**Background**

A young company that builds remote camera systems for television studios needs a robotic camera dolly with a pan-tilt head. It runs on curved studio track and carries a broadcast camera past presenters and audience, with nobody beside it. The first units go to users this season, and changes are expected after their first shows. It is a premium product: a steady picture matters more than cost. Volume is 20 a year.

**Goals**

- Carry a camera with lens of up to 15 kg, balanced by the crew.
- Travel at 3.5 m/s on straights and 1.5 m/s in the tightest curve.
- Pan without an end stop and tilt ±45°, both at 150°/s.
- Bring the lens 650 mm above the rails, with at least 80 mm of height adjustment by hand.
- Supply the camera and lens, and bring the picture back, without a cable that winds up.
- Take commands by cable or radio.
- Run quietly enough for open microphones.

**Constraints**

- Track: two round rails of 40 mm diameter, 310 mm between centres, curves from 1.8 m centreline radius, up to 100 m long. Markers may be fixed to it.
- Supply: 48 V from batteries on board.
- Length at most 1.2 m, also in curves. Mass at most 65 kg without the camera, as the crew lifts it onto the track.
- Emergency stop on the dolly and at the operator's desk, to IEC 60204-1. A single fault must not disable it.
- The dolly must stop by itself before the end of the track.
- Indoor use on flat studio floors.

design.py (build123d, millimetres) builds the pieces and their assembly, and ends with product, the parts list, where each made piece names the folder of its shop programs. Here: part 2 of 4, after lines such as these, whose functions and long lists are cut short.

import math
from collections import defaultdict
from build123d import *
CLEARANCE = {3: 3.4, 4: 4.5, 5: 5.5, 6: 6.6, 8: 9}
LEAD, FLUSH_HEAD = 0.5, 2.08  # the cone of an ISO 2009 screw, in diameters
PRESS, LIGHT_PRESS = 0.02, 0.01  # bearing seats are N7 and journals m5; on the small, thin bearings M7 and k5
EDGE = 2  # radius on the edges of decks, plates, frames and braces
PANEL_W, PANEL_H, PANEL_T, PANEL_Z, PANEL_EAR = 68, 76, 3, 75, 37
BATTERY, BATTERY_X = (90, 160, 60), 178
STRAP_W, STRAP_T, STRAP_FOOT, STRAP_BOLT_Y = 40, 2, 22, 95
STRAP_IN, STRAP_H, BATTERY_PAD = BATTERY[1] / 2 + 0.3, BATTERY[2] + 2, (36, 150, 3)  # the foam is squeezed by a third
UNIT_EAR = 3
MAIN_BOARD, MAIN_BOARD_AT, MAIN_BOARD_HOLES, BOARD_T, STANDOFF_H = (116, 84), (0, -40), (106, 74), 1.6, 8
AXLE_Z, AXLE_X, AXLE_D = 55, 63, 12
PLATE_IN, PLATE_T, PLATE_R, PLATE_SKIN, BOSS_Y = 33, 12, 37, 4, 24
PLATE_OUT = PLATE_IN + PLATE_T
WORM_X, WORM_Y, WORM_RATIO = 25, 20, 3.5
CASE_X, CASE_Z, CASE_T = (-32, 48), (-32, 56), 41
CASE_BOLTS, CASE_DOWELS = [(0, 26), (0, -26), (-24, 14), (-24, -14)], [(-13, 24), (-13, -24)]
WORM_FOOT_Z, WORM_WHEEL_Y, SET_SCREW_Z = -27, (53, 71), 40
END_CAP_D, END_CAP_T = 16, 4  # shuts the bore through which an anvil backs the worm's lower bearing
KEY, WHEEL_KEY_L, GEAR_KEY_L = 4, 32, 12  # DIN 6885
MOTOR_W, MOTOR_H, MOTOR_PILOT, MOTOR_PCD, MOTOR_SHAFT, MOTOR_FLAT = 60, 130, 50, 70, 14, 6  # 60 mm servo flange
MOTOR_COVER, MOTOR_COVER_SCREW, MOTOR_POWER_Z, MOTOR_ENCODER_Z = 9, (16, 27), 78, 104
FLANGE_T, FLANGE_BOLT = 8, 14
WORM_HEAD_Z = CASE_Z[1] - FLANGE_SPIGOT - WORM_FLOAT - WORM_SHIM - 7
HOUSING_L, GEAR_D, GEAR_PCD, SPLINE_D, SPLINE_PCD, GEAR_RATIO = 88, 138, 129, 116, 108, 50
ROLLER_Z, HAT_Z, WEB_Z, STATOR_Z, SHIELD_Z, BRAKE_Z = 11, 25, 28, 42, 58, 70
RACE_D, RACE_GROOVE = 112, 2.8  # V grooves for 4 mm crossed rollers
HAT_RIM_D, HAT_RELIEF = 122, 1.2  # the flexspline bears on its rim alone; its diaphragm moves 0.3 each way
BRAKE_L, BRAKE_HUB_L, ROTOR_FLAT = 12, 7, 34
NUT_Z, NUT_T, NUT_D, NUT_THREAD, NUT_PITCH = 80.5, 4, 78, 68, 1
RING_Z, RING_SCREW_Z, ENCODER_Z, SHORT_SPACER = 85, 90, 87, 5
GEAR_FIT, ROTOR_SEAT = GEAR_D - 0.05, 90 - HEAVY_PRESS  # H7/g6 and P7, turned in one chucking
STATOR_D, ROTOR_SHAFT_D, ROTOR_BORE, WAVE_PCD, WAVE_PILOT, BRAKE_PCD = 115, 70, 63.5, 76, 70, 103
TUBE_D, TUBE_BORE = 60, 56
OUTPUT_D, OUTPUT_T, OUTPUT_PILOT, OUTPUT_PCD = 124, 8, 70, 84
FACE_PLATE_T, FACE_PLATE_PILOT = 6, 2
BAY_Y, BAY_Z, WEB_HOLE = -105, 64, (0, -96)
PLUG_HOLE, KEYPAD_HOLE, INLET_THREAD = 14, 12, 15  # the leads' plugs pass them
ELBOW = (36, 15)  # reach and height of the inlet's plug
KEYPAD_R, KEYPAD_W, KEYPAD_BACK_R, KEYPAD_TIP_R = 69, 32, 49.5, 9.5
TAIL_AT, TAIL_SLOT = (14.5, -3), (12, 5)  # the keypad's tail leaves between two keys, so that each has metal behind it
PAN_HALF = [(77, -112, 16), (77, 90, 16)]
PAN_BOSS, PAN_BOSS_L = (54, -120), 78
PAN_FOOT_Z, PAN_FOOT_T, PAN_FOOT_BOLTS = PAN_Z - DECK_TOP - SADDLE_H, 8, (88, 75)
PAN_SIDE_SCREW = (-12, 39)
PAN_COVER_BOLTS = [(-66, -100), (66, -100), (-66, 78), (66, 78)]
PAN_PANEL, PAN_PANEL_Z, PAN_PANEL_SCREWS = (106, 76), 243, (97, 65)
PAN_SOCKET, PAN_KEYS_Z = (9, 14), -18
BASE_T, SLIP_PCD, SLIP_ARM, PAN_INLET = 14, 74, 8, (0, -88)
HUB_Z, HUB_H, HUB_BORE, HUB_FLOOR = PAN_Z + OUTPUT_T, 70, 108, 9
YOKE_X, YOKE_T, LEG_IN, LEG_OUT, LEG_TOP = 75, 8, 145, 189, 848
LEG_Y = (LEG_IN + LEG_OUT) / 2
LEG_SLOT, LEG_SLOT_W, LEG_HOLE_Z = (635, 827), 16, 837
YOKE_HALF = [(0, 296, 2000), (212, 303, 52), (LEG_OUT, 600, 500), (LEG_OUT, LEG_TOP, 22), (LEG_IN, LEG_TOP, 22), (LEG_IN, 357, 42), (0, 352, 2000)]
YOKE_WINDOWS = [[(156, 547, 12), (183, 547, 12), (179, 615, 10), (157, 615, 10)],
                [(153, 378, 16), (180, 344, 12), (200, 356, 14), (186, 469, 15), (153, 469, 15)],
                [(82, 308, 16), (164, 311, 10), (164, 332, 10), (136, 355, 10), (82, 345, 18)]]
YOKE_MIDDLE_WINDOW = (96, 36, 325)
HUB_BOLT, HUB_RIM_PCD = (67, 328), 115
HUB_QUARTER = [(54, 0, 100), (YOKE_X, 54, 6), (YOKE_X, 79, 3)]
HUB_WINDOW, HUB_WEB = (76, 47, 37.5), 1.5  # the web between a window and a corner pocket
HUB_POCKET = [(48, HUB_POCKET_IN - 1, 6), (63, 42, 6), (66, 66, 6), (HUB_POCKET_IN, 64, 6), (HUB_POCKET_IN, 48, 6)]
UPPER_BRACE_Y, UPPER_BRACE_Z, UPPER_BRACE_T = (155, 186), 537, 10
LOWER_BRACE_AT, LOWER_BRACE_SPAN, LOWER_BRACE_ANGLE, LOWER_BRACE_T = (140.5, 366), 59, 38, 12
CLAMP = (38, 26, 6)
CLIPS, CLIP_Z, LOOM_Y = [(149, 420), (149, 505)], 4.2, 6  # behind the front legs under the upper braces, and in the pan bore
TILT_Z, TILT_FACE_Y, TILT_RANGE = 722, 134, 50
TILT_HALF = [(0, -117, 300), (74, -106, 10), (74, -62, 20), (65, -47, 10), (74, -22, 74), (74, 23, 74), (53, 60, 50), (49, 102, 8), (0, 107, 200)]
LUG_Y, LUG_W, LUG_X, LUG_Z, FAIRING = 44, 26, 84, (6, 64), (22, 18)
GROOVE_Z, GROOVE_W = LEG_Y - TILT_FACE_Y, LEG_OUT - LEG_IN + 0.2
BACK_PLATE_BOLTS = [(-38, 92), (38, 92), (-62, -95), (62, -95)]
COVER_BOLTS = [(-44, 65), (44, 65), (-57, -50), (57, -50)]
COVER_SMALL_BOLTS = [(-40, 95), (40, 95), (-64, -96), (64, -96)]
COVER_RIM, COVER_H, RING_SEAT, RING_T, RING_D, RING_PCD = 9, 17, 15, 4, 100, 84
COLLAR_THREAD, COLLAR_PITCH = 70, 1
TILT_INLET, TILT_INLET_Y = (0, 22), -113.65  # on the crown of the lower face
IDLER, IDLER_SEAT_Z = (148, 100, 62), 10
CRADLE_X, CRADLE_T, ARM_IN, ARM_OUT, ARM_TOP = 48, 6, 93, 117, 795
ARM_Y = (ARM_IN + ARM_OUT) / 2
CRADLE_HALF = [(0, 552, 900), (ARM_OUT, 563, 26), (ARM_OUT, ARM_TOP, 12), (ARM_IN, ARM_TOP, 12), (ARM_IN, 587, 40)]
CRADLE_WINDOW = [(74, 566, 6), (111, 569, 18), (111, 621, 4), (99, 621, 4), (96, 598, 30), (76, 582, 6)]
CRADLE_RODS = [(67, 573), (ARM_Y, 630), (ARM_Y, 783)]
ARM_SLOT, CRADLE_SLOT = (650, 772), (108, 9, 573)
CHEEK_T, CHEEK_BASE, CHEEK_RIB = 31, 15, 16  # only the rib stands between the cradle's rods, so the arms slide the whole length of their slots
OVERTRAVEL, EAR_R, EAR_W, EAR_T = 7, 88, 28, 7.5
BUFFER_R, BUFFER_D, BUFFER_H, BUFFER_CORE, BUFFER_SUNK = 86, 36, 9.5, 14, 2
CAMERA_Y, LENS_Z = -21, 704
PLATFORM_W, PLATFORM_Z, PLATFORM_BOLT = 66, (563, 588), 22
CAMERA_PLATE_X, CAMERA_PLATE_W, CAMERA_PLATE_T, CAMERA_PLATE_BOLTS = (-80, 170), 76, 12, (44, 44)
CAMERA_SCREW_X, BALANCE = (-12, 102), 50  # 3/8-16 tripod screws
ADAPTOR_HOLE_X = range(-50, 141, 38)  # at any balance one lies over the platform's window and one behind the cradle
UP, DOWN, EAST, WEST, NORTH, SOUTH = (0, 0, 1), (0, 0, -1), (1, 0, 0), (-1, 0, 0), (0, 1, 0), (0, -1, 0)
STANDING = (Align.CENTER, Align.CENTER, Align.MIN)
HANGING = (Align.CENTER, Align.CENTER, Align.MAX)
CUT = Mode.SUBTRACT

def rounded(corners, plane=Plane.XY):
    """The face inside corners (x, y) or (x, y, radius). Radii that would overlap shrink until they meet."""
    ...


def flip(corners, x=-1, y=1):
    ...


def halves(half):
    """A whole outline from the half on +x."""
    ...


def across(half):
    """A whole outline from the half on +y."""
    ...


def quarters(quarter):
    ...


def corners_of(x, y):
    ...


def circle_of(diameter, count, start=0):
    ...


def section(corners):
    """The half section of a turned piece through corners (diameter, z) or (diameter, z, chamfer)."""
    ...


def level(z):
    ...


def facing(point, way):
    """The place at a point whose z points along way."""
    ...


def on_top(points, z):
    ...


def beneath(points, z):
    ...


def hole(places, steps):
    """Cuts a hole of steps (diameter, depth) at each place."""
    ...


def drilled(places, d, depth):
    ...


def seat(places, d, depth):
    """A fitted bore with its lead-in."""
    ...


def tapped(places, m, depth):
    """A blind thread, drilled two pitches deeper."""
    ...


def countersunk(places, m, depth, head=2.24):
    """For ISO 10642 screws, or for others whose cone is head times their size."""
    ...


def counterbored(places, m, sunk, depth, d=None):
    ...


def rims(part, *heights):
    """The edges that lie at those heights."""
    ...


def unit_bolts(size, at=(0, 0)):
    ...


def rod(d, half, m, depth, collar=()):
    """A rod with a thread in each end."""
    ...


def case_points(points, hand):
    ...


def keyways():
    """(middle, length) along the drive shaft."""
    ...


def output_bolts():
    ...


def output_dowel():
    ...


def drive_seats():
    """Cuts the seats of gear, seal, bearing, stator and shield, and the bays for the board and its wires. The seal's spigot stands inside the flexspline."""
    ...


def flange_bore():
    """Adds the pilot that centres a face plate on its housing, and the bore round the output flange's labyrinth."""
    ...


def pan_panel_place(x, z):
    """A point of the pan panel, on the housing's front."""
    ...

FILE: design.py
def make_pan_housing():
    (x, front, _), (_, back, _) = PAN_HALF
    toe = PAN_FOOT_BOLTS[0] + 8
    with BuildPart() as housing:
        extrude(rounded(halves(PAN_HALF)), HOUSING_L)
        extrude(rounded(halves([(*PAN_BOSS, 1), (PAN_BOSS[0], front, 6.5), *PAN_HALF])), PAN_BOSS_L)
        extrude(rounded(halves([PAN_HALF[0], (x, 2 - back, 6.5), (toe, 2 - back, 6), (toe, back, 6)]), level(PAN_FOOT_Z)), -PAN_FOOT_T)
        drive_seats()
        for s in (-1, 1):  # lightening pockets
            for pocket in ([(73, -26, 6.5), (73, -92, 6.5), (52, -92, 6.5), (52, -52, 6.5)], [(73, 26, 6.5), (73, 70, 6.5), (58, 70, 6.5), (58, 86, 6.5), (9, 86, 6.5), (9, 72, 6.5), (48, 58, 70)]):
                extrude(rounded(flip(pocket, s)), 40, mode=CUT)
                extrude(rounded(flip(pocket, s), level(44)), HOUSING_L, mode=CUT)
        drilled(on_top(corners_of(*PAN_FOOT_BOLTS), PAN_FOOT_Z), CLEARANCE[6], PAN_FOOT_T)
        tapped([facing((x, *PAN_SIDE_SCREW), EAST)], 4, 8)
        tapped(beneath(PAN_COVER_BOLTS, 0), 5, 12)
        tapped(on_top(PAN_COVER_BOLTS, HOUSING_L), 4, 10)
        tapped([pan_panel_place(*p) for p in corners_of(PAN_PANEL_SCREWS[0] / 2, PAN_PANEL_SCREWS[1] / 2)], 3, 7)
        drilled([pan_panel_place(*PAN_SOCKET)], 22, BAY_Y - PAN_BOSS[1])
        drilled([pan_panel_place(TAIL_AT[0], PAN_KEYS_Z + TAIL_AT[1])], KEYPAD_HOLE, BAY_Y - PAN_BOSS[1])
    return housing.part


def make_pan_cover():
    """z = 0 on the housing."""
    with BuildPart() as cover:
        extrude(rounded(halves([(x - 2, y - math.copysign(2, y), r - 2) for x, y, r in PAN_HALF])), FACE_PLATE_T)
        fillet(rims(cover, FACE_PLATE_T), 3)
        flange_bore()
        drilled(on_top(PAN_COVER_BOLTS, FACE_PLATE_T), CLEARANCE[5], FACE_PLATE_T)
    return cover.part


def make_pan_base():
    with BuildPart() as base:
        extrude(rounded(halves(PAN_HALF)), BASE_T)
        extrude(rounded(halves([(57, -106, 7), (57, -91, 7), (71, -91, 7), (71, 69, 7), (57, 69, 7), (57, 86, 7)])), BASE_T - 6, mode=CUT)
        drilled(on_top([(0, 0)], BASE_T), TUBE_D + 2, BASE_T)
        drilled(on_top(circle_of(SLIP_PCD, 3, 90), BASE_T), 4, 6)
        drilled(on_top([PAN_INLET], BASE_T), INLET_THREAD, 6)
        counterbored(on_top(PAN_COVER_BOLTS, BASE_T), 4, 6, BASE_T)
    return base.part


def make_pan_panel():
    with BuildPart() as panel:
        with BuildSketch():
            RectangleRounded(*PAN_PANEL, 3)
        extrude(amount=PANEL_T)
        countersunk(on_top(corners_of(PAN_PANEL_SCREWS[0] / 2, PAN_PANEL_SCREWS[1] / 2), PANEL_T), 3, PANEL_T)
        drilled(on_top([PAN_SOCKET], PANEL_T), 15.1, PANEL_T)
        with BuildSketch():  # for the keypad's tail
            with Locations((TAIL_AT[0], PAN_KEYS_Z + TAIL_AT[1])):
                SlotOverall(*TAIL_SLOT, rotation=90)
        extrude(amount=PANEL_T, mode=CUT)
    return panel.part


# ---- Yoke
def make_hub():
    foot, (width, height, middle) = 7, HUB_WINDOW
    with BuildPart() as hub:
        Cylinder(56, foot, align=STANDING)
        extrude(rounded(quarters(HUB_QUARTER + [(0, 66, 250)]), level(foot)), HUB_H - foot)
        hole(on_top([(0, 0)], HUB_H), [(HUB_BORE + 2, 0), (HUB_BORE, 1), (HUB_BORE, HUB_H - HUB_FLOOR), (TUBE_BORE, HUB_H - HUB_FLOOR), (TUBE_BORE, HUB_H)])
        seat(beneath([(0, 0)], 0), OUTPUT_PILOT, 3.2)
        for sx, sy in corners_of(1, 1):
            extrude(rounded(flip(HUB_POCKET, sx, sy), level(HUB_H)), -24, mode=CUT)
        for plane in (Plane.XZ, Plane.YZ):
            with BuildSketch(plane):
                with Locations((0, middle)):
                    RectangleRounded(width, height, 9)
            extrude(amount=100, both=True, mode=CUT)
        drilled(on_top(circle_of(HUB_RIM_PCD, 12), HUB_H), 2, 4)
        drilled(on_top(output_bolts(), HUB_FLOOR), CLEARANCE[5], HUB_FLOOR)
        drilled(on_top(flip(output_dowel()), HUB_FLOOR), 5, HUB_FLOOR)
        tapped([facing((x, y, HUB_BOLT[1] - HUB_Z), (math.copysign(1, x), 0, 0)) for x, y in corners_of(YOKE_X, HUB_BOLT[0])], 8, 15)
    return hub.part


def brace_screws():
    """(y, z) of the brace screws on one leg."""
    angle = math.radians(LOWER_BRACE_ANGLE)
    outer = (LOWER_BRACE_AT[0] + LOWER_BRACE_SPAN * math.cos(angle), LOWER_BRACE_AT[1] - LOWER_BRACE_SPAN * math.sin(angle))
    return [LOWER_BRACE_AT, outer, *((y, UPPER_BRACE_Z) for y in UPPER_BRACE_Y)]


def both_sides(points):
    return points + flip(points)


def make_yoke_frame():
    """Lies flat; y is the height above the floor."""
    width, height, middle = YOKE_MIDDLE_WINDOW
    with BuildPart() as frame:
        with BuildSketch():
            add(rounded(halves(YOKE_HALF)))
            for window in YOKE_WINDOWS:
                add([rounded(window), rounded(flip(window))], mode=CUT)
            with Locations((0, middle)):
                RectangleRounded(width, height, 14, mode=CUT)
            with Locations(*both_sides([(LEG_Y, sum(LEG_SLOT) / 2)])):
                SlotOverall(LEG_SLOT[1] - LEG_SLOT[0], LEG_SLOT_W, rotation=90, mode=CUT)
        extrude(amount=YOKE_T)
        fillet(rims(frame, 0, YOKE_T), 1.5)
        drilled(on_top(both_sides(brace_screws()), YOKE_T), CLEARANCE[5], YOKE_T)
        drilled(on_top(both_sides([HUB_BOLT]), YOKE_T), 8.4, YOKE_T)
        drilled(on_top(both_sides([(LEG_Y, LEG_HOLE_Z)]), YOKE_T), 4, YOKE_T)
    return frame.part


def brace_ends(ys):
    return [facing((s * YOKE_X, y, 0), (s, 0, 0)) for s in (-1, 1) for y in ys]


def make_upper_brace():
    """Two bars that bow inward; y is the distance from the pan axis."""
    (inner, outer), bar, bow = UPPER_BRACE_Y, 5, 20
    with BuildPart() as brace:
        with BuildSketch():
            add(rounded(halves([(0, inner - bar - bow, 100), (52, inner - bar, 40), (YOKE_X, inner - bar, 3), (YOKE_X, outer + bar, 3), (52, outer + bar, 40), (0, outer + bar - bow + 4, 130)])))
            add(rounded(halves([(0, inner + bar - bow, 90), (50, inner + bar, 40), (67, inner + bar, 8), (67, outer - bar, 8), (53, outer - bar, 30), (0, outer - bar - bow + 4, 140)])), mode=CUT)
        extrude(amount=UPPER_BRACE_T / 2, both=True)
        fillet(rims(brace, -UPPER_BRACE_T / 2, UPPER_BRACE_T / 2), EDGE)
        tapped(brace_ends(UPPER_BRACE_Y), 5, 14)
    return brace.part


def make_lower_brace():
    """A pierced oval ring; y runs from the inner screws to the outer ones."""
    span, half = LOWER_BRACE_SPAN, LOWER_BRACE_T / 2
    with BuildPart() as brace:
        with BuildSketch():
            add(rounded(halves([(0, 7, 130), (52, -6, 40), (YOKE_X, -6, 3), (YOKE_X, span + 6, 3), (58, span + 6, 40), (0, span + 27, 130)])))
            add(rounded(halves([(0, 22, 140), (54, 7, 20), (68, 30, 26), (56, span - 7, 20), (0, span + 11, 115)])), mode=CUT)
        extrude(amount=half, both=True)
        fillet(rims(brace, -half, half), EDGE)
        with BuildSketch(level(-half)):
            SlotArc(Edge.make_three_point_arc((-22, 8.7), (0, 10.2), (22, 8.7)), 5)
            for s in (-1, 1):
                SlotArc(Edge.make_line((s * 32, 6.3), (s * 41, 4)), 5)
                SlotArc(Edge.make_three_point_arc((s * 7, 71.2), (s * 25, 69.3), (s * 43, 63.5)), 5)
                add([rounded(flip(corner, s)) for corner in ([(61, 5.5, 2), (71.5, 5.5, 2), (71.5, 24, 2)], [(61, 53.5, 2), (71.5, 53.5, 2), (71.5, 35, 2)])])
        extrude(amount=2 * half, mode=CUT)
        tapped(brace_ends((0, span)), 5, 14)
    return brace.part


def make_clamp():
    with BuildPart() as clamp:
        with BuildSketch():
            RectangleRounded(*CLAMP[:2], 2.5)
        extrude(amount=CLAMP[2])
        fillet(rims(clamp, CLAMP[2]), 1.5)
        with BuildSketch():  # toes between the ears of the housing keep it square
            RectangleRounded(LEG_OUT - LEG_IN, CLAMP[1], 2.5)
        extrude(amount=1)
        countersunk(on_top([(0, 0)], CLAMP[2]), 6, CLAMP[2])
    return clamp.part


# ---- Tilt
def leg_grooves(heights):
    """Cuts the grooves in which the yoke's legs run, and the threads for their clamps."""
    with Locations(*[(s * (YOKE_X + 10), 0, GROOVE_Z) for s in (-1, 1)]):
        Box(20, 200, GROOVE_W, mode=CUT)
    tapped([facing((s * YOKE_X, y, GROOVE_Z), (s, 0, 0)) for s in (-1, 1) for y in heights], 6, 13)


def make_tilt_housing():
    body = rounded(halves(TILT_HALF))
    run, rise = FAIRING
    with BuildPart() as housing:
        with BuildSketch(level(LUG_Z[0])):
            add(body)
            with GridLocations(0, 2 * LUG_Y, 1, 2):
                RectangleRounded(2 * LUG_X, LUG_W, 2)
            offset(amount=6.5)  # out and in again rounds the roots of the lugs
            offset(amount=-6.5)
        extrude(amount=HOUSING_L - LUG_Z[0] - 2)
        extrude(rounded(halves([(LUG_X, 0), (LUG_X, LUG_Z[1]), (LUG_X - run, LUG_Z[1] + rise)]), Plane.XZ), 120, both=True, mode=Mode.INTERSECT)
        extrude(body, HOUSING_L)
        drive_seats()
        leg_grooves((-LUG_Y, LUG_Y))
        extrude(rounded(halves([(31, 72, 6.5), (31, 100, 6.5)])), 40, mode=CUT)  # lightening pockets
        for s in (-1, 1):
            extrude(rounded(flip([(8, 73, 6.5), (34, 73, 6.5), (34, 100, 6.5), (8, 100, 6.5)], s), level(44)), HOUSING_L, mode=CUT)
            extrude(rounded(flip([(44, -60, 6.5), (70, -60, 6.5), (70, -88, 6.5), (44, -88, 6.5)], s)), 40, mode=CUT)
            extrude(rounded(flip([(52, -60, 6.5), (70, -60, 6.5), (70, -90, 6.5), (52, -90, 6.5)], s), level(44)), HOUSING_L, mode=CUT)
        tapped(beneath(BACK_PLATE_BOLTS, 0), 4, 8)
        tapped(on_top(COVER_BOLTS, HOUSING_L), 4, 9)
        tapped(on_top(COVER_SMALL_BOLTS, HOUSING_L), 3, 8)
        drilled([facing((TILT_INLET[0], -115, TILT_INLET[1]), SOUTH)], INLET_THREAD, 20)
    return housing.part


def buffer_points():
    """On the back plate, where the cheek's ear meets a buffer at the end of the overtravel: the upper and the lower one."""
    angle = math.radians(TILT_RANGE + OVERTRAVEL) + math.asin((EAR_W + BUFFER_D) / 2 / BUFFER_R)
    return [(-BUFFER_R * math.cos(angle), s * BUFFER_R * math.sin(angle)) for s in (1, -1)]


def make_tilt_back_plate():
    """z = 0 on the housing."""
    with BuildPart() as plate:
        extrude(rounded(halves(TILT_HALF)), FACE_PLATE_T)
        fillet(rims(plate, FACE_PLATE_T), 3)
        flange_bore()
        countersunk(on_top(BACK_PLATE_BOLTS, FACE_PLATE_T), 4, FACE_PLATE_T)
        counterbored(on_top(buffer_points(), FACE_PLATE_T), 8, BUFFER_SUNK, FACE_PLATE_T, d=BUFFER_CORE)
    return plate.part


def cover_screw_heights():
    return [COVER_RIM if y > 0 else COVER_H for _, y in COVER_BOLTS]


def make_tilt_cover():
    """A flat rim, a dome round the bore and a raised block for the keypad; z = 0 on the housing."""
    with BuildPart() as keypad_block:
        extrude(rounded(halves([*TILT_HALF[:3], (62, -42, 8), (20, -28, 8)])), COVER_H)
        fillet(rims(keypad_block, COVER_H), 5)
    with BuildPart() as cover:
        extrude(rounded(halves(TILT_HALF)), COVER_RIM)
        fillet(rims(cover, COVER_RIM), 3)
        revolve(rounded([(0, 1), (70.5, 1), (70.5, COVER_RIM), (67.6, COVER_RIM, 6), (58, COVER_H - 1, 12), (0, COVER_H - 1)], Plane.XZ), Axis.Z)
        add(keypad_block)
        fillet([e for e in cover.edges(Select.NEW) if e.center().Z > COVER_RIM - 3], 2.5)
        hole(on_top([(0, 0)], COVER_H), [(RING_D + 0.2, 0), (RING_D + 0.2, COVER_H - RING_SEAT), (70, COVER_H - RING_SEAT), (70, 10), (64, 10), (64, COVER_H)])
        drilled(beneath([(0, 0)], 0), 118, 5)  # room for the encoder
        extrude(rounded(halves([(20, -70), (20, -50)])), 5, mode=CUT)
        extrude(rounded(halves([(52, -102, 7), (52, -62, 7)])), COVER_H - 4, mode=CUT)
        for point, z in zip(COVER_BOLTS, cover_screw_heights()):
            countersunk(on_top([point], z), 4, z)
        counterbored(on_top(COVER_SMALL_BOLTS, COVER_H), 3, COVER_H - 5, COVER_H)
        drilled(on_top(circle_of(RING_PCD, 8), RING_SEAT), 3, RING_SEAT)
        with BuildSketch():  # for the keypad's tail
            with Locations((TAIL_AT[0], TAIL_AT[1] - KEYPAD_R)):
                SlotOverall(*TAIL_SLOT, rotation=90)
        extrude(amount=COVER_H, mode=CUT)
    return cover.part


def make_bore_ring():
    with BuildPart() as ring:
        revolve(section([(COLLAR_THREAD, 0), (RING_D, 0, 0.3), (RING_D, RING_T, 1), (COLLAR_THREAD, RING_T, LEAD)]), Axis.Z)
        countersunk(on_top(circle_of(RING_PCD, 8), RING_T), 3, RING_T)
    return ring.part


def make_tube_collar():
    """Screws into the bore ring with a pin spanner and holds the seal; it comes off the tube with the cover."""
    bore = TUBE_D + 0.4
    with BuildPart() as collar:
        revolve(section([(bore, -1, 0.3), (68, -1), (68, 0), (COLLAR_THREAD, 0, LEAD), (COLLAR_THREAD, RING_T, LEAD), (bore, RING_T, 0.3)]), Axis.Z)
        drilled(on_top(circle_of(65, 12, 15), RING_T), 2, RING_T + 1)
    return collar.part


def make_idler_block():
    length, height, depth = IDLER
    with BuildPart() as block:
        extrude(rounded(quarters([(LUG_X, LUG_W / 2, 2), (length / 2, LUG_W / 2, 7), (length / 2, height / 2, 10)])), depth)
        seat(beneath([(0, 0)], 0), 65 - PRESS, IDLER_SEAT_Z)
        hole(on_top([(0, 0)], depth), [(90, 0), (88, 1), (88, depth - 14), (60, depth - 14), (60, depth)])
        for sx, sy in corners_of(1, 1):
            extrude(rounded(flip([(49, 9, 7), (69, 9, 7), (69, 45, 7), (24, 45, 6.5), (43, 28, 25)], sx, sy), level(depth)), 14 - depth, mode=CUT)
        leg_grooves((0,))
    return block.part


def make_trunnion():
    with BuildPart() as trunnion:
        revolve(section([(42, -OUTPUT_T - 3, 1), (OUTPUT_PILOT - 0.04, -OUTPUT_T - 3, LEAD), (OUTPUT_PILOT - 0.04, -OUTPUT_T), (96, -OUTPUT_T, LEAD), (96, -0.5, LEAD),
                         (54, -0.5), (54, IDLER_SEAT_Z - 7), (50 + PRESS, IDLER_SEAT_Z - 7), (50 + PRESS, IDLER_SEAT_Z + 2, LEAD), (42, IDLER_SEAT_Z + 2, 1)]), Axis.Z)
        drilled(beneath(output_bolts() + output_dowel(), -OUTPUT_T), 5, OUTPUT_T - 0.5)
    return trunnion.part


def make_cheek():
    """Joins the cradle's arms to an output flange; z = 0 on that flange."""
    lip = TILT_FACE_Y - OUTPUT_T - ARM_OUT - 0.1
    with BuildPart() as cheek:
        extrude(rounded(quarters([(CRADLE_X + CRADLE_T, 24, 3), (16, 52, 20)])), CHEEK_BASE)
        Box(2 * CRADLE_X, CHEEK_RIB, CHEEK_T, align=STANDING)
        with Locations(*[(s * (CRADLE_X + 5), 0, lip) for s in (-1, 1)]):
            Box(10, 80, CHEEK_T, align=STANDING, mode=CUT)
        extrude(rounded(across([(-CRADLE_X, EAR_W / 2 + 8), (-CRADLE_X - CRADLE_T, EAR_W / 2 + 8), (-CRADLE_X - CRADLE_T, EAR_W / 2, 8), (-EAR_R, EAR_W / 2, 3)])), EAR_T)  # meets the tilt stops
        seat(beneath([(0, 0)], 0), OUTPUT_PILOT, 3.2)
        drilled(on_top([(0, 0)], CHEEK_T), TUBE_BORE, CHEEK_T)
        with BuildSketch(level(HUB_FLOOR)):  # a recess for the screws each side of the rib
            Circle(OUTPUT_PCD / 2 + 5)
            Rectangle(2 * CRADLE_X, CHEEK_RIB, mode=CUT)
            offset(amount=-6.5)
            offset(amount=6.5)
        extrude(amount=CHEEK_T, mode=CUT)
        drilled(on_top(output_bolts(), HUB_FLOOR), CLEARANCE[5], HUB_FLOOR)
        drilled(beneath(flip(output_dowel()), 0), 5, HUB_FLOOR)
        tapped([facing((s * CRADLE_X, 0, TILT_FACE_Y - OUTPUT_T - ARM_Y), (s, 0, 0)) for s in (-1, 1)], 6, 15)
    return cheek.part


def make_cradle_frame():
    """Lies flat; y is the height above the floor."""
    length, width, height = CRADLE_SLOT
    with BuildPart() as frame:
        with BuildSketch():
            add(rounded(halves(CRADLE_HALF)))
            add([rounded(CRADLE_WINDOW), rounded(flip(CRADLE_WINDOW))], mode=CUT)
            with Locations((0, height)):
                SlotOverall(length, width, mode=CUT)
            with Locations(*both_sides([(ARM_Y, sum(ARM_SLOT) / 2)])):
                SlotOverall(ARM_SLOT[1] - ARM_SLOT[0], 8, rotation=90, mode=CUT)
        extrude(amount=CRADLE_T)
        fillet(rims(frame, 0, CRADLE_T), 1)
        countersunk(on_top(both_sides(CRADLE_RODS), CRADLE_T), 5, CRADLE_T, FLUSH_HEAD)  # the clamps slide over these heads
    return frame.part


def make_cradle_rod():
    return rod(10, CRADLE_X, 5, 12)


def make_platform():
    height = PLATFORM_Z[1] - PLATFORM_Z[0]
    with BuildPart() as platform:
        with BuildSketch():
            RectangleRounded(2 * CRADLE_X, PLATFORM_W, 3)
            RectangleRounded(2 * CRADLE_X - 20, 22, 7, mode=CUT)
        extrude(amount=height)
        tapped([facing((x, y, CRADLE_SLOT[2] - PLATFORM_Z[0]), (math.copysign(1, x), 0, 0)) for x, y in corners_of(CRADLE_X, PLATFORM_BOLT)], 8, 15)
        tapped(on_top(corners_of(CAMERA_PLATE_BOLTS[0] / 2, CAMERA_PLATE_BOLTS[1] / 2), height), 5, 11)
    return platform.part


def make_camera_plate():
    """A stepped slot for 3/8-16 tripod screws gives the camera its travel for balancing."""
    start, end = CAMERA_PLATE_X
    with BuildPart() as plate:
        extrude(rounded(across([(end, CAMERA_PLATE_W / 2, 6), (start, CAMERA_PLATE_W / 2, 3)])), CAMERA_PLATE_T)
        for width, depth in ((10, CAMERA_PLATE_T), (18, 7)):
            with BuildSketch():
                with Locations((sum(CAMERA_SCREW_X) / 2, 0)):
                    SlotCenterToCenter(CAMERA_SCREW_X[1] - CAMERA_SCREW_X[0] + 2 * BALANCE, width)
            extrude(amount=depth, mode=CUT)
        for side in (-1, 1):  # lightening pockets
            extrude(rounded(flip([(CRADLE_X + 8, 14, 5), (end - 6, 14, 5), (end - 6, 33, 5), (CRADLE_X + 8, 33, 5)], 1, side)), 9, mode=CUT)
        countersunk(on_top(corners_of(CAMERA_PLATE_BOLTS[0] / 2, CAMERA_PLATE_BOLTS[1] / 2), CAMERA_PLATE_T), 5, CAMERA_PLATE_T)
    return plate.part


# ---- Bought parts
HEADS = {"ISO4762": {3: (5.5, 3), 4: (7, 4), 5: (8.5, 5), 6: (10, 6)}, "ISO7380": {3: (5.7, 1.65), 4: (7.6, 2.2), 5: (9.5, 2.75), 8: (14, 4.4)}}
SLOTTED = {"ISO1580": "slotted pan head screw ISO 1580", "ISO2009": "slotted countersunk screw ISO 2009"}


def make_screw(standard, m, length):
    """Socket cap, button or countersunk head, slotted pan or countersunk head, or a set screw."""
    tip = [(0, -length), (m, -length, 0.12 * m)]
    with BuildPart() as screw:
        if standard in ("ISO10642", "ISO4026"):
            top = 0
            revolve(section(tip + ([(m, 0)] if standard == "ISO4026" else [(m, -0.62 * m), (2.24 * m, 0)]) + [(0, 0)]), Axis.Z)
        elif standard == "ISO2009":
            top, d = 0, 1.86 * m
            revolve(section(tip + [(m, (1 - FLUSH_HEAD) * m / 2), (d, (d - FLUSH_HEAD * m) / 2), (d, 0), (0, 0)]), Axis.Z)
        elif standard == "ISO7380":
            d, top = HEADS[standard][m]
            revolve(section(tip + [(m, 0), (d, 0), (d, 0.15 * top), (0.9 * d, 0.42 * top), (0.68 * d, 0.78 * top), (0.42 * d + 0.6, top), (0, top)]), Axis.Z)
        else:
            d, top = HEADS[standard][m] if standard in HEADS else (1.9 * m, 0.6 * m)
            revolve(section(tip + [(m, 0), (d, 0), (d, top, 0.1 * m), (0, top)]), Axis.Z)
        if standard in SLOTTED:
            with Locations((0, 0, top)):
                Box(2 * m, 1.2, 1.3, align=HANGING, mode=CUT)
        else:
            with BuildSketch(level(top)):
                RegularPolygon(0.4 * m if standard == "ISO4762" else 0.3 * m, 6, major_radius=False)
            extrude(amount=-0.35 * m, mode=CUT)
    return screw.part


def make_ring(bore, outside, length, start=0):
    with BuildPart() as ring:
        revolve(section([(bore, start), (outside, start), (outside, start + length), (bore, start + length)]), Axis.Z)
    return ring.part


BEARINGS = {"6001": (12, 28, 8), "6802": (15, 24, 5), "6902": (15, 28, 7), "6804": (20, 32, 7), "608": (8, 22, 7), "61814": (70, 90, 10), "61810": (50, 65, 7)}


def make_race(number, inner):
    bore, outside, width = BEARINGS[number]
    split = bore + 0.32 * (outside - bore)
    edge, track = (bore, split) if inner else (outside, split + 0.5)
    with BuildPart() as race:
        revolve(section([(edge, 0, 0.3), (track, 0), (track, width), (edge, width, 0.3)]), Axis.Z)
    return race.part


def make_dowel(d, length):
    with BuildPart() as pin:
        revolve(section([(0, 0), (d, 0, 0.4), (d, length, 0.4), (0, length)]), Axis.Z)
    return pin.part


def make_end_cap():
    """A rubber-covered steel cup, open toward the grease."""
    with BuildPart() as cap:
        revolve(section([(0, 0), (END_CAP_D, 0), (END_CAP_D, END_CAP_T, LEAD), (END_CAP_D - 3, END_CAP_T), (END_CAP_D - 3, 1.5), (0, 1.5)]), Axis.Z)
    return cap.part


def make_key(length):
    with BuildPart() as key:
        with BuildSketch(Plane.YZ.offset(AXLE_D / 2 - 2.5)):
            SlotOverall(length, KEY, rotation=90)
        extrude(amount=KEY)
    return key.part


def make_clinch_nut(m, shank, body):
    with BuildPart() as nut:
        revolve(section([(m, -0.9), (shank, -0.9), (shank, 0), (body, 0), (body, m / 2), (m, m / 2)]), Axis.Z)
    return nut.part


def make_buffer():
    """Urethane on a tapped steel core, whose end stands in a recess and takes the shear off the screw; z = 0 on the plate."""
    core = BUFFER_CORE - 0.05
    with BuildPart() as buffer:
        revolve(section([(8, -BUFFER_SUNK), (core, -BUFFER_SUNK, 0.3), (core, 0), (BUFFER_D, 0, 1), (BUFFER_D, BUFFER_H, 1), (8, BUFFER_H)]), Axis.Z)
    return buffer.part

def make_socket(thread, flange, length, plug=False, pins=7):
    """A push-pull socket; z = 0 on the panel."""
    with BuildPart() as socket:
        revolve(section([(0, -length), (thread, -length), (thread, 0), (flange, 0), (flange, 2, 0.6), (0, 2)]), Axis.Z)
        if plug:
            revolve(section([(0, 2), (15, 2), (15, 22), (13, 22), (13, 32), (8, 46), (0, 46)]), Axis.Z)
        else:
            drilled(on_top([(0, 0)], 2), 0.75 * thread, 4)
            middle = [(0, 0)] if pins < 9 else circle_of(0.14 * thread, 2)
            drilled(on_top(circle_of(0.42 * thread, pins - len(middle)) + middle, -2), 1.2, 3)
    return socket.part


def make_drive_inlet():
    """A push-pull socket with an elbow plug, whose cable leaves toward -x."""
    with BuildPart() as inlet:
        revolve(section([(0, -16), (INLET_THREAD, -16), (INLET_THREAD, 0), (18, 0), (18, 2, 0.6), (14, 2), (14, ELBOW[1]), (0, ELBOW[1])]), Axis.Z)
        with Locations(facing((0, 0, ELBOW[1]), WEST)):
            add(Solid.revolve(section([(0, -8), (15, -8, 2), (15, 22), (8, ELBOW[0]), (0, ELBOW[0])]), 360, Axis.Z))
    return inlet.part


def make_video_socket():
    with BuildPart() as socket:
        revolve(section([(0, -14), (12, -14), (12, 0), (16, 0), (16, 2, 0.5), (9.6, 2), (9.6, 15), (8.3, 15), (8.3, 7), (0, 7)]), Axis.Z)
        with Locations((0, 0, 11)):
            Cylinder(1, 11.2, rotation=(0, 90, 0))
        drilled(on_top([(0, 0)], 15), 8.3, 8)
    return socket.part


def make_panel_nut(thread, flats):
    with BuildPart() as nut:
        with BuildSketch():
            RegularPolygon(flats / 2, 6, major_radius=False)
            Circle(thread / 2, mode=CUT)
        extrude(amount=2.7)
    return nut.part


def make_stop_button():
    with BuildPart() as button:
        revolve(section([(0, -28), (19, -28), (19, 0), (24, 0), (24, 2.5, 0.5), (17, 2.5), (17, 9), (30, 11), (30, 17, 2), (0, 20)]), Axis.Z)
    return button.part


def make_lamp():
    with BuildPart() as lamp:
        revolve(section([(0, 0), (3.8, 0), (3.8, 1), (3, 1), (3, 5, 0.9), (0, 5)]), Axis.Z)
    return lamp.part


def make_antenna():
    with BuildPart() as antenna:
        revolve(section([(0, -14), (12, -14), (12, 0), (46, 0), (44, 14, 4), (0, 14)]), Axis.Z)
    return antenna.part


def make_sensor():
    with BuildPart() as sensor:
        revolve(section([(0, -14), (12, -14, 0.5), (12, 26), (7, 32), (0, 32)]), Axis.Z)
    return sensor.part


def make_unit(size):
    """A cased unit on a base with two ears, with a row of plug-in terminals."""
    width, length, height = size
    with BuildPart() as unit:
        with BuildSketch():
            RectangleRounded(width, length + 20, 3)
        extrude(amount=UNIT_EAR)
        Box(width, length, height, align=STANDING)
        with Locations((0, 6 - length / 2, height)):
            Box(width - 12, 10, 9, align=STANDING)
        drilled(on_top(unit_bolts(size), UNIT_EAR), CLEARANCE[4], UNIT_EAR)
    return unit.part


def make_battery():
    with BuildPart() as pack:
        with BuildSketch():
            RectangleRounded(*BATTERY[:2], 6)
        extrude(amount=BATTERY[2] + 4)
        with Locations((0, 0, BATTERY[2])):  # channel for the strap
            Box(STRAP_W + 0.4, BATTERY[1], 4, align=STANDING, mode=CUT)
        with Locations((34, 0, BATTERY[2] + 4)):
            Box(10, 18, 10, align=STANDING)
    return pack.part


def make_battery_pad():
    with BuildPart() as pad:
        Box(*BATTERY_PAD, align=HANGING)
    return pad.part


def make_cable_clip():
    """The finished loom snaps in from above, and slides in it along y."""
    with BuildPart() as clip:
        extrude(rounded(halves([(CLIP_Z, 0), (CLIP_Z, 2 * CLIP_Z, CLIP_Z - 0.1)]), Plane.XZ), 7, both=True)
        drilled([facing((0, 7, CLIP_Z), NORTH)], 6.4, 14)
        with Locations((0, 0, CLIP_Z)):
            Box(4.6, 14, CLIP_Z, align=STANDING, mode=CUT)
    return clip.part


def make_bore_grommet():
    """Grips both looms, so that no pull reaches the slip ring; z = 0 on the hub's floor."""
    with BuildPart() as grommet:
        revolve(section([(0, -5), (TUBE_BORE + 0.4, -5, 1), (TUBE_BORE + 0.4, 0), (TUBE_BORE + 6, 0), (TUBE_BORE + 6, 2, 0.5), (0, 2)]), Axis.Z)
        drilled(on_top([(0, -LOOM_Y), (0, LOOM_Y)], 2), 6, 7)
    return grommet.part


def motor_section(z, less=0):
    """A square whose corners are fluted for the flange's screws."""
    half, flute = MOTOR_W / 2 - less, 19 - less
    return rounded(quarters([(half, flute, 1), (flute, flute, 5.5), (flute, half, 1)]), level(z))


def make_travel_motor():
    """z = 0 on its flange; the cables leave toward -x."""
    half, cover = MOTOR_W / 2, MOTOR_H - MOTOR_COVER
    with BuildPart() as motor:
        with BuildSketch():
            RectangleRounded(MOTOR_W, MOTOR_W, 3)
        extrude(amount=8)
        for start, end, less in ((0, 92, 0), (92, 93, 0.5), (93, cover - 1, 0), (cover - 1, cover, 0.5), (cover, MOTOR_H - 2, 0)):
            extrude(motor_section(start, less), end - start)
        loft([motor_section(MOTOR_H - 2), motor_section(MOTOR_H, 1.5)])
        screws = corners_of(*MOTOR_COVER_SCREW)  # of the encoder's cover, in notches of its edge
        drilled(on_top(screws, MOTOR_H), 8, MOTOR_COVER - 2)
        with Locations(*on_top(screws, cover + 2)):
            Cylinder(2.25, 3, align=STANDING)
        drilled(on_top(screws, cover + 5), 2, 2)
        Cylinder(MOTOR_PILOT / 2 - 0.01, 2.5, align=HANGING)
        for z, size in ((MOTOR_POWER_Z, (24, 24, 20)), (MOTOR_ENCODER_Z, (6, 14, 10))):
            with Locations((-half, 0, z)):
                Box(*size)
        with Locations(*[facing((-half - 12, y, z + MOTOR_POWER_Z), WEST) for y, z in corners_of(9, 7)]):  # the plug's screws
            Cylinder(1.9, 2)
        drilled(on_top(circle_of(MOTOR_PCD, 4, 45), 8), CLEARANCE[5], 8)
        hole(beneath([(0, 0)], -2.5), [(MOTOR_SHAFT + 0.4, 0), (MOTOR_SHAFT + 0.4, 12.5), (30.4, 12.5), (30.4, 72.5)])
    return motor.part


def flatted(d, flat, length):
    """A round section with one flat, hanging from z = 0."""
    return Solid.make_cylinder(d / 2, length, Plane((0, 0, -length))) - Solid.make_box(d, d, length, Plane((flat, -d / 2, -length)))


def make_travel_motor_shaft():
    with BuildPart() as shaft:
        add(flatted(MOTOR_SHAFT - 0.02, MOTOR_FLAT, 30))
        with Locations((0, 0, -4)):
            Cylinder(MOTOR_SHAFT / 2 - 0.01, 15, align=STANDING)
        with Locations((0, 0, 10.05)):
            Cylinder(15, 59.9, align=STANDING)
    return shaft.part


def make_worm():
    """z = 0 at the wheel's centre. Its lead angle of 27 degrees doesn't lock: the motor's brake holds the dolly."""
    top, foot, journal = CASE_Z[1], WORM_FOOT_Z, 8 + LIGHT_PRESS / 2
    with BuildPart() as worm:
        revolve(section([(0, foot), (journal, foot, 0.4), (journal, foot + 7), (12, foot + 7), (12, -14), (17.8, -14), (17.8, 14), (14, 14), (14, 28), (22.6, 28), (22.6, WORM_HEAD_Z),
                         (20 + LIGHT_PRESS, WORM_HEAD_Z), (20 + LIGHT_PRESS, top + 1, 0.5), (0, top + 1)]), Axis.Z)
        with Locations((0, 0, top + 1)):
            add(flatted(MOTOR_SHAFT, MOTOR_FLAT, 25), mode=CUT)
        drilled([facing((12, 0, SET_SCREW_Z), EAST)], 4, 12)
    return worm.part


def make_worm_wheel():
    start, end = WORM_WHEEL_Y
    with BuildPart() as wheel:
        revolve(section([(AXLE_D, start), (22, start), (22, end - 12), (32, end - 12), (32, end), (AXLE_D, end)]), Axis.Z)
        with Locations((0, 0, start)):
            Box(AXLE_D / 2 + 1.8, KEY, end - start, align=(Align.MIN, Align.CENTER, Align.MIN), mode=CUT)
    return wheel.part


def bolted_ring(corners, circle, count, start, d):
    """A turned ring with a circle of through holes."""
    with BuildPart() as ring:
        revolve(section(corners), Axis.Z)
        drilled(on_top(circle_of(circle, count, start), 110), d, 120)
    return ring.part


def band(bore, outside, start, end):
    return [(bore, start), (outside, start), (outside, end), (bore, end)]


def raceway(d, way):
    """The corners of a V groove in a ring's face of diameter d, in rising order."""
    middle = (ROLLER_Z + HAT_Z) / 2
    return [(d, middle - RACE_GROOVE), (RACE_D + way * 2 * RACE_GROOVE, middle), (d, middle + RACE_GROOVE)]


def make_circular_spline():
    """It is the crossed roller bearing's inner ring too: teeth, raceway and pilot are ground in one piece."""
    d = RACE_D - 0.4
    with BuildPart() as spline:
        revolve(section([(98.2, 0), (SPLINE_D - 0.02, 0, LEAD), (SPLINE_D - 0.02, ROLLER_Z - 0.3), (d, ROLLER_Z - 0.3), *raceway(d, -1), (d, HAT_Z), (100, HAT_Z), (100, ROLLER_Z), (98.2, ROLLER_Z)]), Axis.Z)
        drilled(beneath(circle_of(SPLINE_PCD, 8), 0), 4, 9.5)
    return spline.part


def make_flexspline():
    return bolted_ring([(96.8, 2), (98, 2), (98, HAT_Z + 1.5), (HAT_RIM_D, HAT_Z + 1.5), (HAT_RIM_D, HAT_Z), (GEAR_FIT, HAT_Z), (GEAR_FIT, WEB_Z, 0.3), (96.8, WEB_Z)], GEAR_PCD, 8, 22.5, CLEARANCE[4])


def make_wave_generator():
    """The screws pass through the cam; its thin flexible bearing lies outside them, from a diameter of 82."""
    pilot = WAVE_PILOT - 0.02
    return bolted_ring([(ROTOR_BORE, 3.5), (96.6, 3.5), (96.6, ROLLER_Z), (pilot, ROLLER_Z), (pilot, ROLLER_Z + 2, 0.3), (ROTOR_BORE, ROLLER_Z + 2)], WAVE_PCD, 6, 0, CLEARANCE[3])


def make_roller_outer():
    d = RACE_D + 0.4
    return bolted_ring([(GEAR_FIT, HAT_Z), (GEAR_FIT, ROLLER_Z), (d, ROLLER_Z), *raceway(d, 1), (d, HAT_Z)], GEAR_PCD, 8, 22.5, CLEARANCE[4])


def make_rotor():
    start, end = WEB_Z + 10, BRAKE_Z - 10
    with BuildPart() as rotor:
        revolve(section([(ROTOR_SHAFT_D, start), (75, start), (75, STATOR_Z), (83, STATOR_Z), (83, STATOR_Z + 14), (75, STATOR_Z + 14), (75, end), (ROTOR_SHAFT_D, end)]), Axis.Z)
    return rotor.part


def encoder_bolts():
    return circle_of(BRAKE_PCD, 3, 30)


def make_brake():
    with BuildPart() as brake:
        add(bolted_ring(band(93, 112, BRAKE_Z, BRAKE_Z + BRAKE_L), BRAKE_PCD, 3, 90, CLEARANCE[3]))
        drilled(on_top(encoder_bolts(), BRAKE_Z + BRAKE_L), 3, 8)
    return brake.part


def make_brake_disc():
    end = BRAKE_Z + BRAKE_HUB_L
    with BuildPart() as disc:
        revolve(section([(0, BRAKE_Z), (75, BRAKE_Z), (75, BRAKE_Z + 2), (92.6, BRAKE_Z + 2), (92.6, end - 1), (78, end - 1), (78, end), (0, end)]), Axis.Z)
        with Locations((0, 0, end)):
            add(flatted(ROTOR_SHAFT_D, ROTOR_FLAT + 0.02, BRAKE_HUB_L), mode=CUT)
        drilled(beneath([(0, 0)], BRAKE_Z), ROTOR_SHAFT_D, 1)
    return disc.part


def make_motor_encoder_ring():
    start, face = BRAKE_Z + BRAKE_HUB_L, ENCODER_Z - 0.5
    with BuildPart() as ring:
        revolve(section([(0, start), (84, start), (84, face - 2), (92, face - 2), (92, face), (NUT_D + 2, face), (NUT_D + 2, NUT_Z), (0, NUT_Z)]), Axis.Z)
        with Locations((0, 0, NUT_Z)):
            add(flatted(ROTOR_SHAFT_D, ROTOR_FLAT + 0.02, NUT_Z - start), mode=CUT)
    return ring.part


def make_output_encoder_ring():
    face, end = ENCODER_Z - 0.5, RING_SCREW_Z + 2.5
    with BuildPart() as ring:
        revolve(section([(TUBE_D, RING_Z), (NUT_D, RING_Z), (NUT_D, face), (TUBE_D + 8, face), (TUBE_D + 8, end), (TUBE_D, end)]), Axis.Z)
        drilled([facing((TUBE_D / 2 + 4, 0, RING_SCREW_Z), EAST)], 3, 5)
    return ring.part


def make_encoder():
    """Its coils scan both rings all round, 0.5 from their faces; magnets don't disturb them."""
    with BuildPart() as encoder:
        add(bolted_ring(band(TUBE_D + 9, 112, ENCODER_Z, ENCODER_Z + BOARD_T), BRAKE_PCD, 3, 30, 3.2))
        with Locations((14, -49, ENCODER_Z + BOARD_T)):
            Box(10, 5, 3.5, align=STANDING)
    return encoder.part


def make_slip_ring():
    """z = 0 on the pan base."""
    return bolted_ring([(16.4, 0), (84, 0), (84, 4), (46, 4), (46, 56), (0, 56), (0, 44), (24.4, 44), (24.4, 6), (16.4, 6)], SLIP_PCD, 3, 90, CLEARANCE[4])


def make_slip_rotor():
    with BuildPart() as rotor:
        revolve(section([(0, -14), (16, -14), (16, 6.05), (24, 6.05), (24, 43.95), (0, 43.95)]), Axis.Z)
        with Locations((0, 0, -4.3)):
            Box(TUBE_D + 0.6, SLIP_ARM, 5)
    return rotor.part


def make_keypad():
    """A crescent with three keys and five lamps; z = 0 on the face that it is stuck to."""
    def at(angle, radius):
        return radius * math.sin(math.radians(angle)), KEYPAD_R - radius * math.cos(math.radians(angle))
    with BuildPart() as pad:
        with BuildSketch():
            with Locations((0, KEYPAD_BACK_R - KEYPAD_W / 2)):
                Circle(KEYPAD_BACK_R)
            with Locations((0, KEYPAD_R)):
                Circle(KEYPAD_R - KEYPAD_W / 2, mode=CUT)
            offset(amount=-KEYPAD_TIP_R)
            offset(amount=KEYPAD_TIP_R)
        extrude(amount=0.6)
        for angle, radius, d in ((-26, 68, 12), (0, 71, 15), (26, 68, 12), *((a, 59, 5) for a in (-32, -16, 0, 16, 32))):
            with Locations(at(angle, radius)):
                Cone(d / 2 + 0.6, d / 2 - 0.8, 1.6, align=STANDING)
    return pad.part


# The camera is payload. Its pieces have x along the lens and y = z = 0 on the lens axis.
def along_lens(corners):
    """A half section about the lens axis through (x, diameter)."""
    return rounded([(x, d / 2) for x, d in corners])


def make_camera_body():
    bottom = PLATFORM_Z[1] + CAMERA_PLATE_T + 20 - LENS_Z
    side = [(-62, bottom, 8), (10, bottom, 6), (40, bottom + 26, 50), (130, bottom + 26, 50), (160, bottom, 6), (256, bottom, 8), (256, 110, 14), (70, 112, 30), (20, 78, 30), (-62, 74, 8)]
    with BuildPart() as body:
        extrude(rounded(side, Plane.XZ), 54, both=True)
        fillet([e for e in body.edges() if abs(e.center().Y) > 53], 5)
        handle = [(-58, 70), (-38, 70), (-36, 118, 8), (120, 122, 8), (130, 105), (160, 105), (152, 142, 8), (-58, 138, 10)]
        extrude(rounded(handle, Plane.XZ), 15, both=True)
        with Locations((195, 0, 116)):
            Box(60, 36, 12)
        with Locations((-66, 0, bottom + 22)):
            Box(14, 84, 36)
        with Locations((-24, -56, bottom + 26)):
            Box(52, 8, 40)
        with Locations((2, 0, 138)):
            Cylinder(8, 8)
        for x, y, z, d in ((-73, 20, -66, 12), (-73, -26, -62, 14), (-73, 2, -54, 6), (-73, -10, -54, 6), (-73, -8, -72, 6), (-62, -38, 54, 20),
                           *((-62, y, z, 6) for y, z in corners_of(31, 34))):
            with Locations(facing((x, y, z), WEST)):
                Cylinder(d / 2, 10)
    return body.part


def make_camera_adaptor():
    bottom = PLATFORM_Z[1] + CAMERA_PLATE_T - LENS_Z
    with BuildPart() as adaptor:
        extrude(rounded(across([(215, 38, 6), (-80, 38, 3)]), level(bottom)), 20)
        with Locations((-80, 0, bottom + 20)):
            Box(22, 30, 20, mode=CUT)
        drilled(beneath([(x, 0) for x in ADAPTOR_HOLE_X], bottom), 9.525, 12)
    return adaptor.part


def make_tripod_screw():
    with BuildPart() as screw:
        revolve(section([(0, -13), (9.525, -13, 0.8), (9.525, 0), (16, 0), (16, 5, 1), (0, 5)]), Axis.Z)
        with BuildSketch(level(5)):
            RegularPolygon(2.8, 6, major_radius=False)
        extrude(amount=-3, mode=CUT)
    return screw.part


def make_lens():
    with BuildPart() as lens:
        revolve(along_lens([(-62, 0), (-62, 56), (-68, 56), (-68, 74), (-102, 74), (-102, 62), (-136, 64), (-136, 76), (-146, 76), (-146, 72), (-176, 72), (-176, 78),
                            (-182, 82), (-244, 84), (-244, 80), (-250, 80), (-250, 85), (-284, 85), (-284, 76), (-272, 68), (-272, 0)]), Axis.X)
        with BuildSketch(Plane.YZ.offset(-238)):  # ribs of the focus ring
            with PolarLocations(42, 30):
                Rectangle(3, 2.4)
        extrude(amount=52, mode=CUT)
        for x in (-221, -204):
            revolve(along_lens([(x, 81), (x, 86), (x + 1, 86), (x + 1, 81)]), Axis.X, mode=CUT)
        for x, length, radius in ((-160, 12, 36), (-144, 6, 38)):  # ribs of the zoom and the iris ring
            with BuildSketch(Plane.YZ.offset(x)):
                with PolarLocations(radius, 24):
                    Rectangle(2, 2.4)
            extrude(amount=length, mode=CUT)
        with Locations(facing((-102, -20, -22), EAST)):  # the extender's bulge
            Cylinder(24, 22, align=STANDING)
        with Locations(facing((-168, 0, -34), DOWN)):  # zoom lever
            Cylinder(2.5, 18, align=STANDING)
        extrude(rounded([(28, -34, 8), (66, -40, 14), (76, 10, 20), (58, 36, 14), (20, 30, 6)], Plane.YZ.offset(-205)), 112)  # servo grip
    return lens.part


def make_front_glass():
    with BuildPart() as glass:
        revolve(rounded([(-272, 0), (-272, 33.5), (-278, 20, 70), (-279, 0)]), Axis.X)
    return glass.part


def make_lens_hood():
    def mouth(x, less):
        return rounded(quarters([(81 - less, 0, 500), (78 - less, 63 - less, 20 - less / 2), (0, 66 - less, 500)]), Plane.YZ.offset(x))
    with BuildPart() as hood:
        loft([mouth(-318, 0), mouth(-286, 3)])
        revolve(along_lens([(-287, 0), (-287, 116), (-268, 98), (-256, 98), (-256, 0)]), Axis.X)
        loft([mouth(-318, 4), mouth(-290, 7)], mode=CUT)
        revolve(along_lens([(-291, 0), (-291, 106), (-284, 92), (-284, 85), (-250, 85), (-250, 0)]), Axis.X, mode=CUT)
    return hood.part


def make_viewfinder():
    x, y, z, rise = -125, -61, 106, 16
    eye = facing((x, y, z), (math.cos(math.radians(rise)), 0, math.sin(math.radians(rise))))
    with BuildPart() as eyepiece:
        revolve(section([(0, 0), (56, 0), (58, 46), (56, 47), (57, 112), (61, 112), (61, 128), (56, 128), (61, 133), (56, 136), (62, 140), (58, 143), (66, 154), (60, 154), (44, 138), (0, 138)]), Axis.Z)
        with BuildSketch(level(114)):  # ribs of the dioptre ring
            with PolarLocations(30.5, 24):
                Rectangle(2, 2)
        extrude(amount=12, mode=CUT)
    with BuildPart() as finder:
        extrude(rounded([(x - 24, z - 25, 5), (x + 44, z - 25, 5), (x + 44, z + 28, 5), (x - 8, z + 28, 5), (x - 26, z + 12, 5)], Plane.XZ.offset(-74)), 61)
        with Locations(facing((x, y + 76, z), SOUTH)):
            Cylinder(29, 46, align=STANDING)
        revolve(facing((x, y + 76, z), SOUTH) * section(band(56.4, 60, 38, 39)), Axis((x, 0, z), SOUTH), mode=CUT)  # the elbow's seam
        extrude(rounded([(x - 38, z - 22, 30), (x + 12, z - 34, 30), (x + 52, z - 10, 12), (x + 36, z + 40, 16), (x - 26, z + 30, 30)], Plane.XZ.offset(-y - 32)), 61)
        fillet(finder.edges().group_by(Axis.Y)[0], 8)
        with Locations(eye):
            add(eyepiece)
        with Locations((x + 44, 3, z + 14)):
            Box(23, 24, 16, align=(Align.MIN, Align.CENTER, Align.CENTER))
        with Locations((x - 26, 62, z + 12)):
            Box(10, 12, 8, mode=CUT)
        with Locations((x + 24, y - 4, z + 36)):  # the elbow's catch
            Box(8, 12, 6)
        for at, d, length in (((x + 53, 0, z + 26), 16, 44), ((x + 53, 24, z + 26), 21, 9)):  # its slide and locking ring
            with Locations(facing(at, NORTH)):
                Cylinder(d / 2, length)
    return finder.part


# ---- Assembly
PLACES, BODIES, JOINS = defaultdict(list), defaultdict(list, chassis=[]), []
JOINTS, STOPS, COUPLES, DRIVES, WHEELS, CABLES = [], [], [], [], [], []


class Kit:
    """A sub-assembly: its frame, the body that carries it, and the steps that build it."""

    def __init__(self, name, frame, body):
        self.name, self.frame, self.body, self.steps = name, frame, body, []

    def point(self, *at):
        return [round(v, 3) for v in (self.frame * Pos(*at)).position]

    def way(self, way):
        return [round(v, 5) for v in (self.frame * Pos(*way)).position - self.frame.position]

    def copy(self, piece, place, body=None):
        PLACES[piece].append(self.frame * place)
        name = f"{piece}-{len(PLACES[piece])}"
        BODIES[body or self.body].append(name)
        return name

    def step(self, names, way, travel):
        self.steps.append({"put": names, "from": self.way(way), "travel": travel} if self.steps else {"put": names})

    def put(self, piece, place=Pos(), way=UP, travel=40, body=None, join=None):
        name = self.copy(piece, place, body)
        self.step([name], way, travel)
        if join:
            JOINS.append([name, *join])
        return name

    def fasten(self, piece, places, body=None, travel=None):
        """Screws, nuts and washers, each along its own axis."""
        names, by_way = [self.copy(piece, place, body) for place in places], defaultdict(list)
        for name, place in zip(names, places):
            by_way[tuple(round(v, 5) for v in (place * Pos(*UP)).position - place.position)].append(name)
        for way, some in by_way.items():
            self.step(some, way, travel or (int(piece.rpartition("x")[2]) + 3 if "screw M" in piece else 20))
        return names

    def bearing(self, number, place, way, housing, turning, shaft=None, travel=25, floats=False):
        """housing: the copy that the outer ring is pressed into, or floats in; turning: the body of the inner ring."""
        outer, inner = self.copy(f"Bearing {number} outer", place, body_of(housing)), self.copy(f"Bearing {number} inner", place, turning)
        self.step([outer, inner], way, travel)
        if not floats:
            JOINS.append([outer, housing, "press"])
        if shaft:
            JOINS.append([inner, shaft, "press"])
        return inner

    def take(self, kit, way, travel):
        self.steps.append({"group": kit.name, "steps": kit.steps})
        self.steps.append({"put": ["@" + kit.name], "from": self.way(way), "travel": travel} if len(self.steps) > 1 else {"put": ["@" + kit.name]})

    def joint(self, name, on, moves, at, axis, kind="hinge", **more):
        JOINTS.append({"name": name, "type": kind, "on": on, "moves": moves, "at": self.point(*at), "axis": self.way(axis), **more})

    def route(self, *points, body=None):
        """Cable points, each with the direction from the one before to the one after."""
        ways = [(Vector(points[min(k + 1, len(points) - 1)]) - Vector(points[max(k - 1, 0)])).normalized() for k in range(len(points))]
        return [[body or self.body, self.point(*p), self.way(tuple(w))] for p, w in zip(points, ways)]


def body_of(name):
    return next(body for body, names in BODIES.items() if name in names)


def cable(d, *routes):
    CABLES.append({"d": d, "finish": "black rubber", "through": [point for route in routes for point in route]})


def copies(piece, shape):
    return [place * shape for place in PLACES[piece]]


def across_rail(x, y=0, z=0):
    """A place in a bogie whose z runs across the rail and whose x stays x."""
    return facing((x, y, z), NORTH)


def build_wheel(bogie, name, x, driven):
    wheel = Kit(name, bogie.frame * across_rail(x), name)
    core = wheel.put("Drive core" if driven else "Idler core")
    tread = wheel.copy("Tread", Pos())
    wheel.steps.append({"put": [tread], "in_place": "poured"})
    JOINS.append([tread, core, "overmould"])
    if not driven:
        wheel.bearing("6001", Pos(0, 0, -BOSS_Y), DOWN, core, bogie.body)
        wheel.put("Axle", travel=70, body=bogie.body)
        wheel.bearing("6001", Pos(0, 0, BOSS_Y - 8), UP, core, bogie.body)
    bogie.joint(name, bogie.body, name, (x, 0, 0), NORTH)
    WHEELS.append([name, tread])
    return wheel


def build_travel_drive(bogie, side, hand, plate):
    """Shaft, worm set, case and motor on the inner plate of a near bogie."""
    wheel, rotor, x = f"{bogie.name} outer wheel", f"{side.lower()} travel rotor", hand * AXLE_X
    bogie.bearing("6001", across_rail(x, BOSS_Y), SOUTH, plate, wheel)
    bogie.put("Shaft seal 16", across_rail(x, PLATE_OUT - 4), NORTH, join=(plate, "press"))
    bogie.put("Drive shaft", across_rail(x), NORTH, 90, wheel)
    for key, (middle, _) in zip(("Wheel key", "Gear key"), keyways()):
        bogie.put(key, across_rail(x, middle), EAST, 12, wheel)
    gear = bogie.put("Worm wheel", across_rail(x), NORTH, 25, wheel)
    bogie.put("Gear washer", across_rail(x, WORM_WHEEL_Y[1]), NORTH, 10, wheel)
    bogie.fasten("Cap screw M5x10", [across_rail(x, WORM_WHEEL_Y[1] + 2)], wheel)
    for px, pz in case_points(CASE_DOWELS, hand):
        bogie.put("Dowel 4x16", across_rail(px, PLATE_OUT - 10, pz), NORTH, 20, join=(plate, "press"))
    axis = Pos(x + hand * WORM_X, PLATE_OUT + WORM_Y, 0) * Rot(0, 0, 0 if hand > 0 else 180)
    box = Kit(f"{side.lower()} gear case", bogie.frame, bogie.body)
    case = box.put(f"{side} gear case", Plane((x, PLATE_OUT, 0), WEST, NORTH).location)
    foot = box.bearing("608", axis * Pos(0, 0, WORM_FOOT_Z), UP, case, rotor, travel=90)
    bogie.take(box, NORTH, 45)
    bogie.fasten("Cap screw M4x45", [across_rail(px, PLATE_OUT + CASE_T - 5, pz) for px, pz in case_points(CASE_BOLTS, hand)])
    worm = bogie.put("Worm", axis, UP, 90, rotor, join=(foot, "press"))
    bogie.bearing("6804", axis * Pos(0, 0, WORM_HEAD_Z), UP, case, rotor, worm, floats=True)
    bogie.put("End cap", axis * Pos(0, 0, CASE_Z[0]), DOWN, 15, join=(case, "press"))
    bogie.put("Worm shim", axis * Pos(0, 0, WORM_HEAD_Z + BEARINGS["6804"][2]), travel=15)
    bogie.put("Motor flange", axis * Pos(0, 0, CASE_Z[1]))
    face = axis * Pos(0, 0, CASE_Z[1] + FLANGE_T)
    bogie.fasten("Countersunk screw M4x12", [face * p for p in on_top(corners_of(FLANGE_BOLT, FLANGE_BOLT), -3)])
    motor = [bogie.copy("Travel motor", face), bogie.copy("Travel motor shaft", face, rotor)]
    bogie.step(motor, UP, 40)
    bogie.fasten("Cap screw M5x16", [face * p for p in on_top(circle_of(MOTOR_PCD, 4, 45), 8)], travel=MOTOR_H + 10)
    bogie.fasten("Set screw M4x5", [axis * facing((MOTOR_FLAT + 5, 0, SET_SCREW_Z), EAST)], rotor, 20)
    bogie.fasten("Set screw M6x8", [axis * facing((CASE_X[1] - WORM_X, 0, SET_SCREW_Z), EAST)])
    bogie.joint(rotor, bogie.body, rotor, tuple(axis.position), UP)
    COUPLES.append({"follows": rotor, "drive": wheel, "ratio": hand * WORM_RATIO, "between": [worm, gear], "unit": True})
    # 1.27 N m x 3.5 x 0.85 at 11 A; amplifier and plug bear 15 A. On the rail the groove rolls at R37, so 3,610 rpm gives 4 m/s.
    # A push toward its own end of the dolly unloads the wheel, so its amplifier holds it to 1.3 N m (35 N) that way and to 2.5 N m (67 N) the other:
    # 70 kg speed up at 1.3 m/s2 without slip, and the encoders keep their count.
    DRIVES.append({"joint": wheel, "by": motor, "rated": 3.8, "peak": 5.1, "speed": 6200, "brake": True})
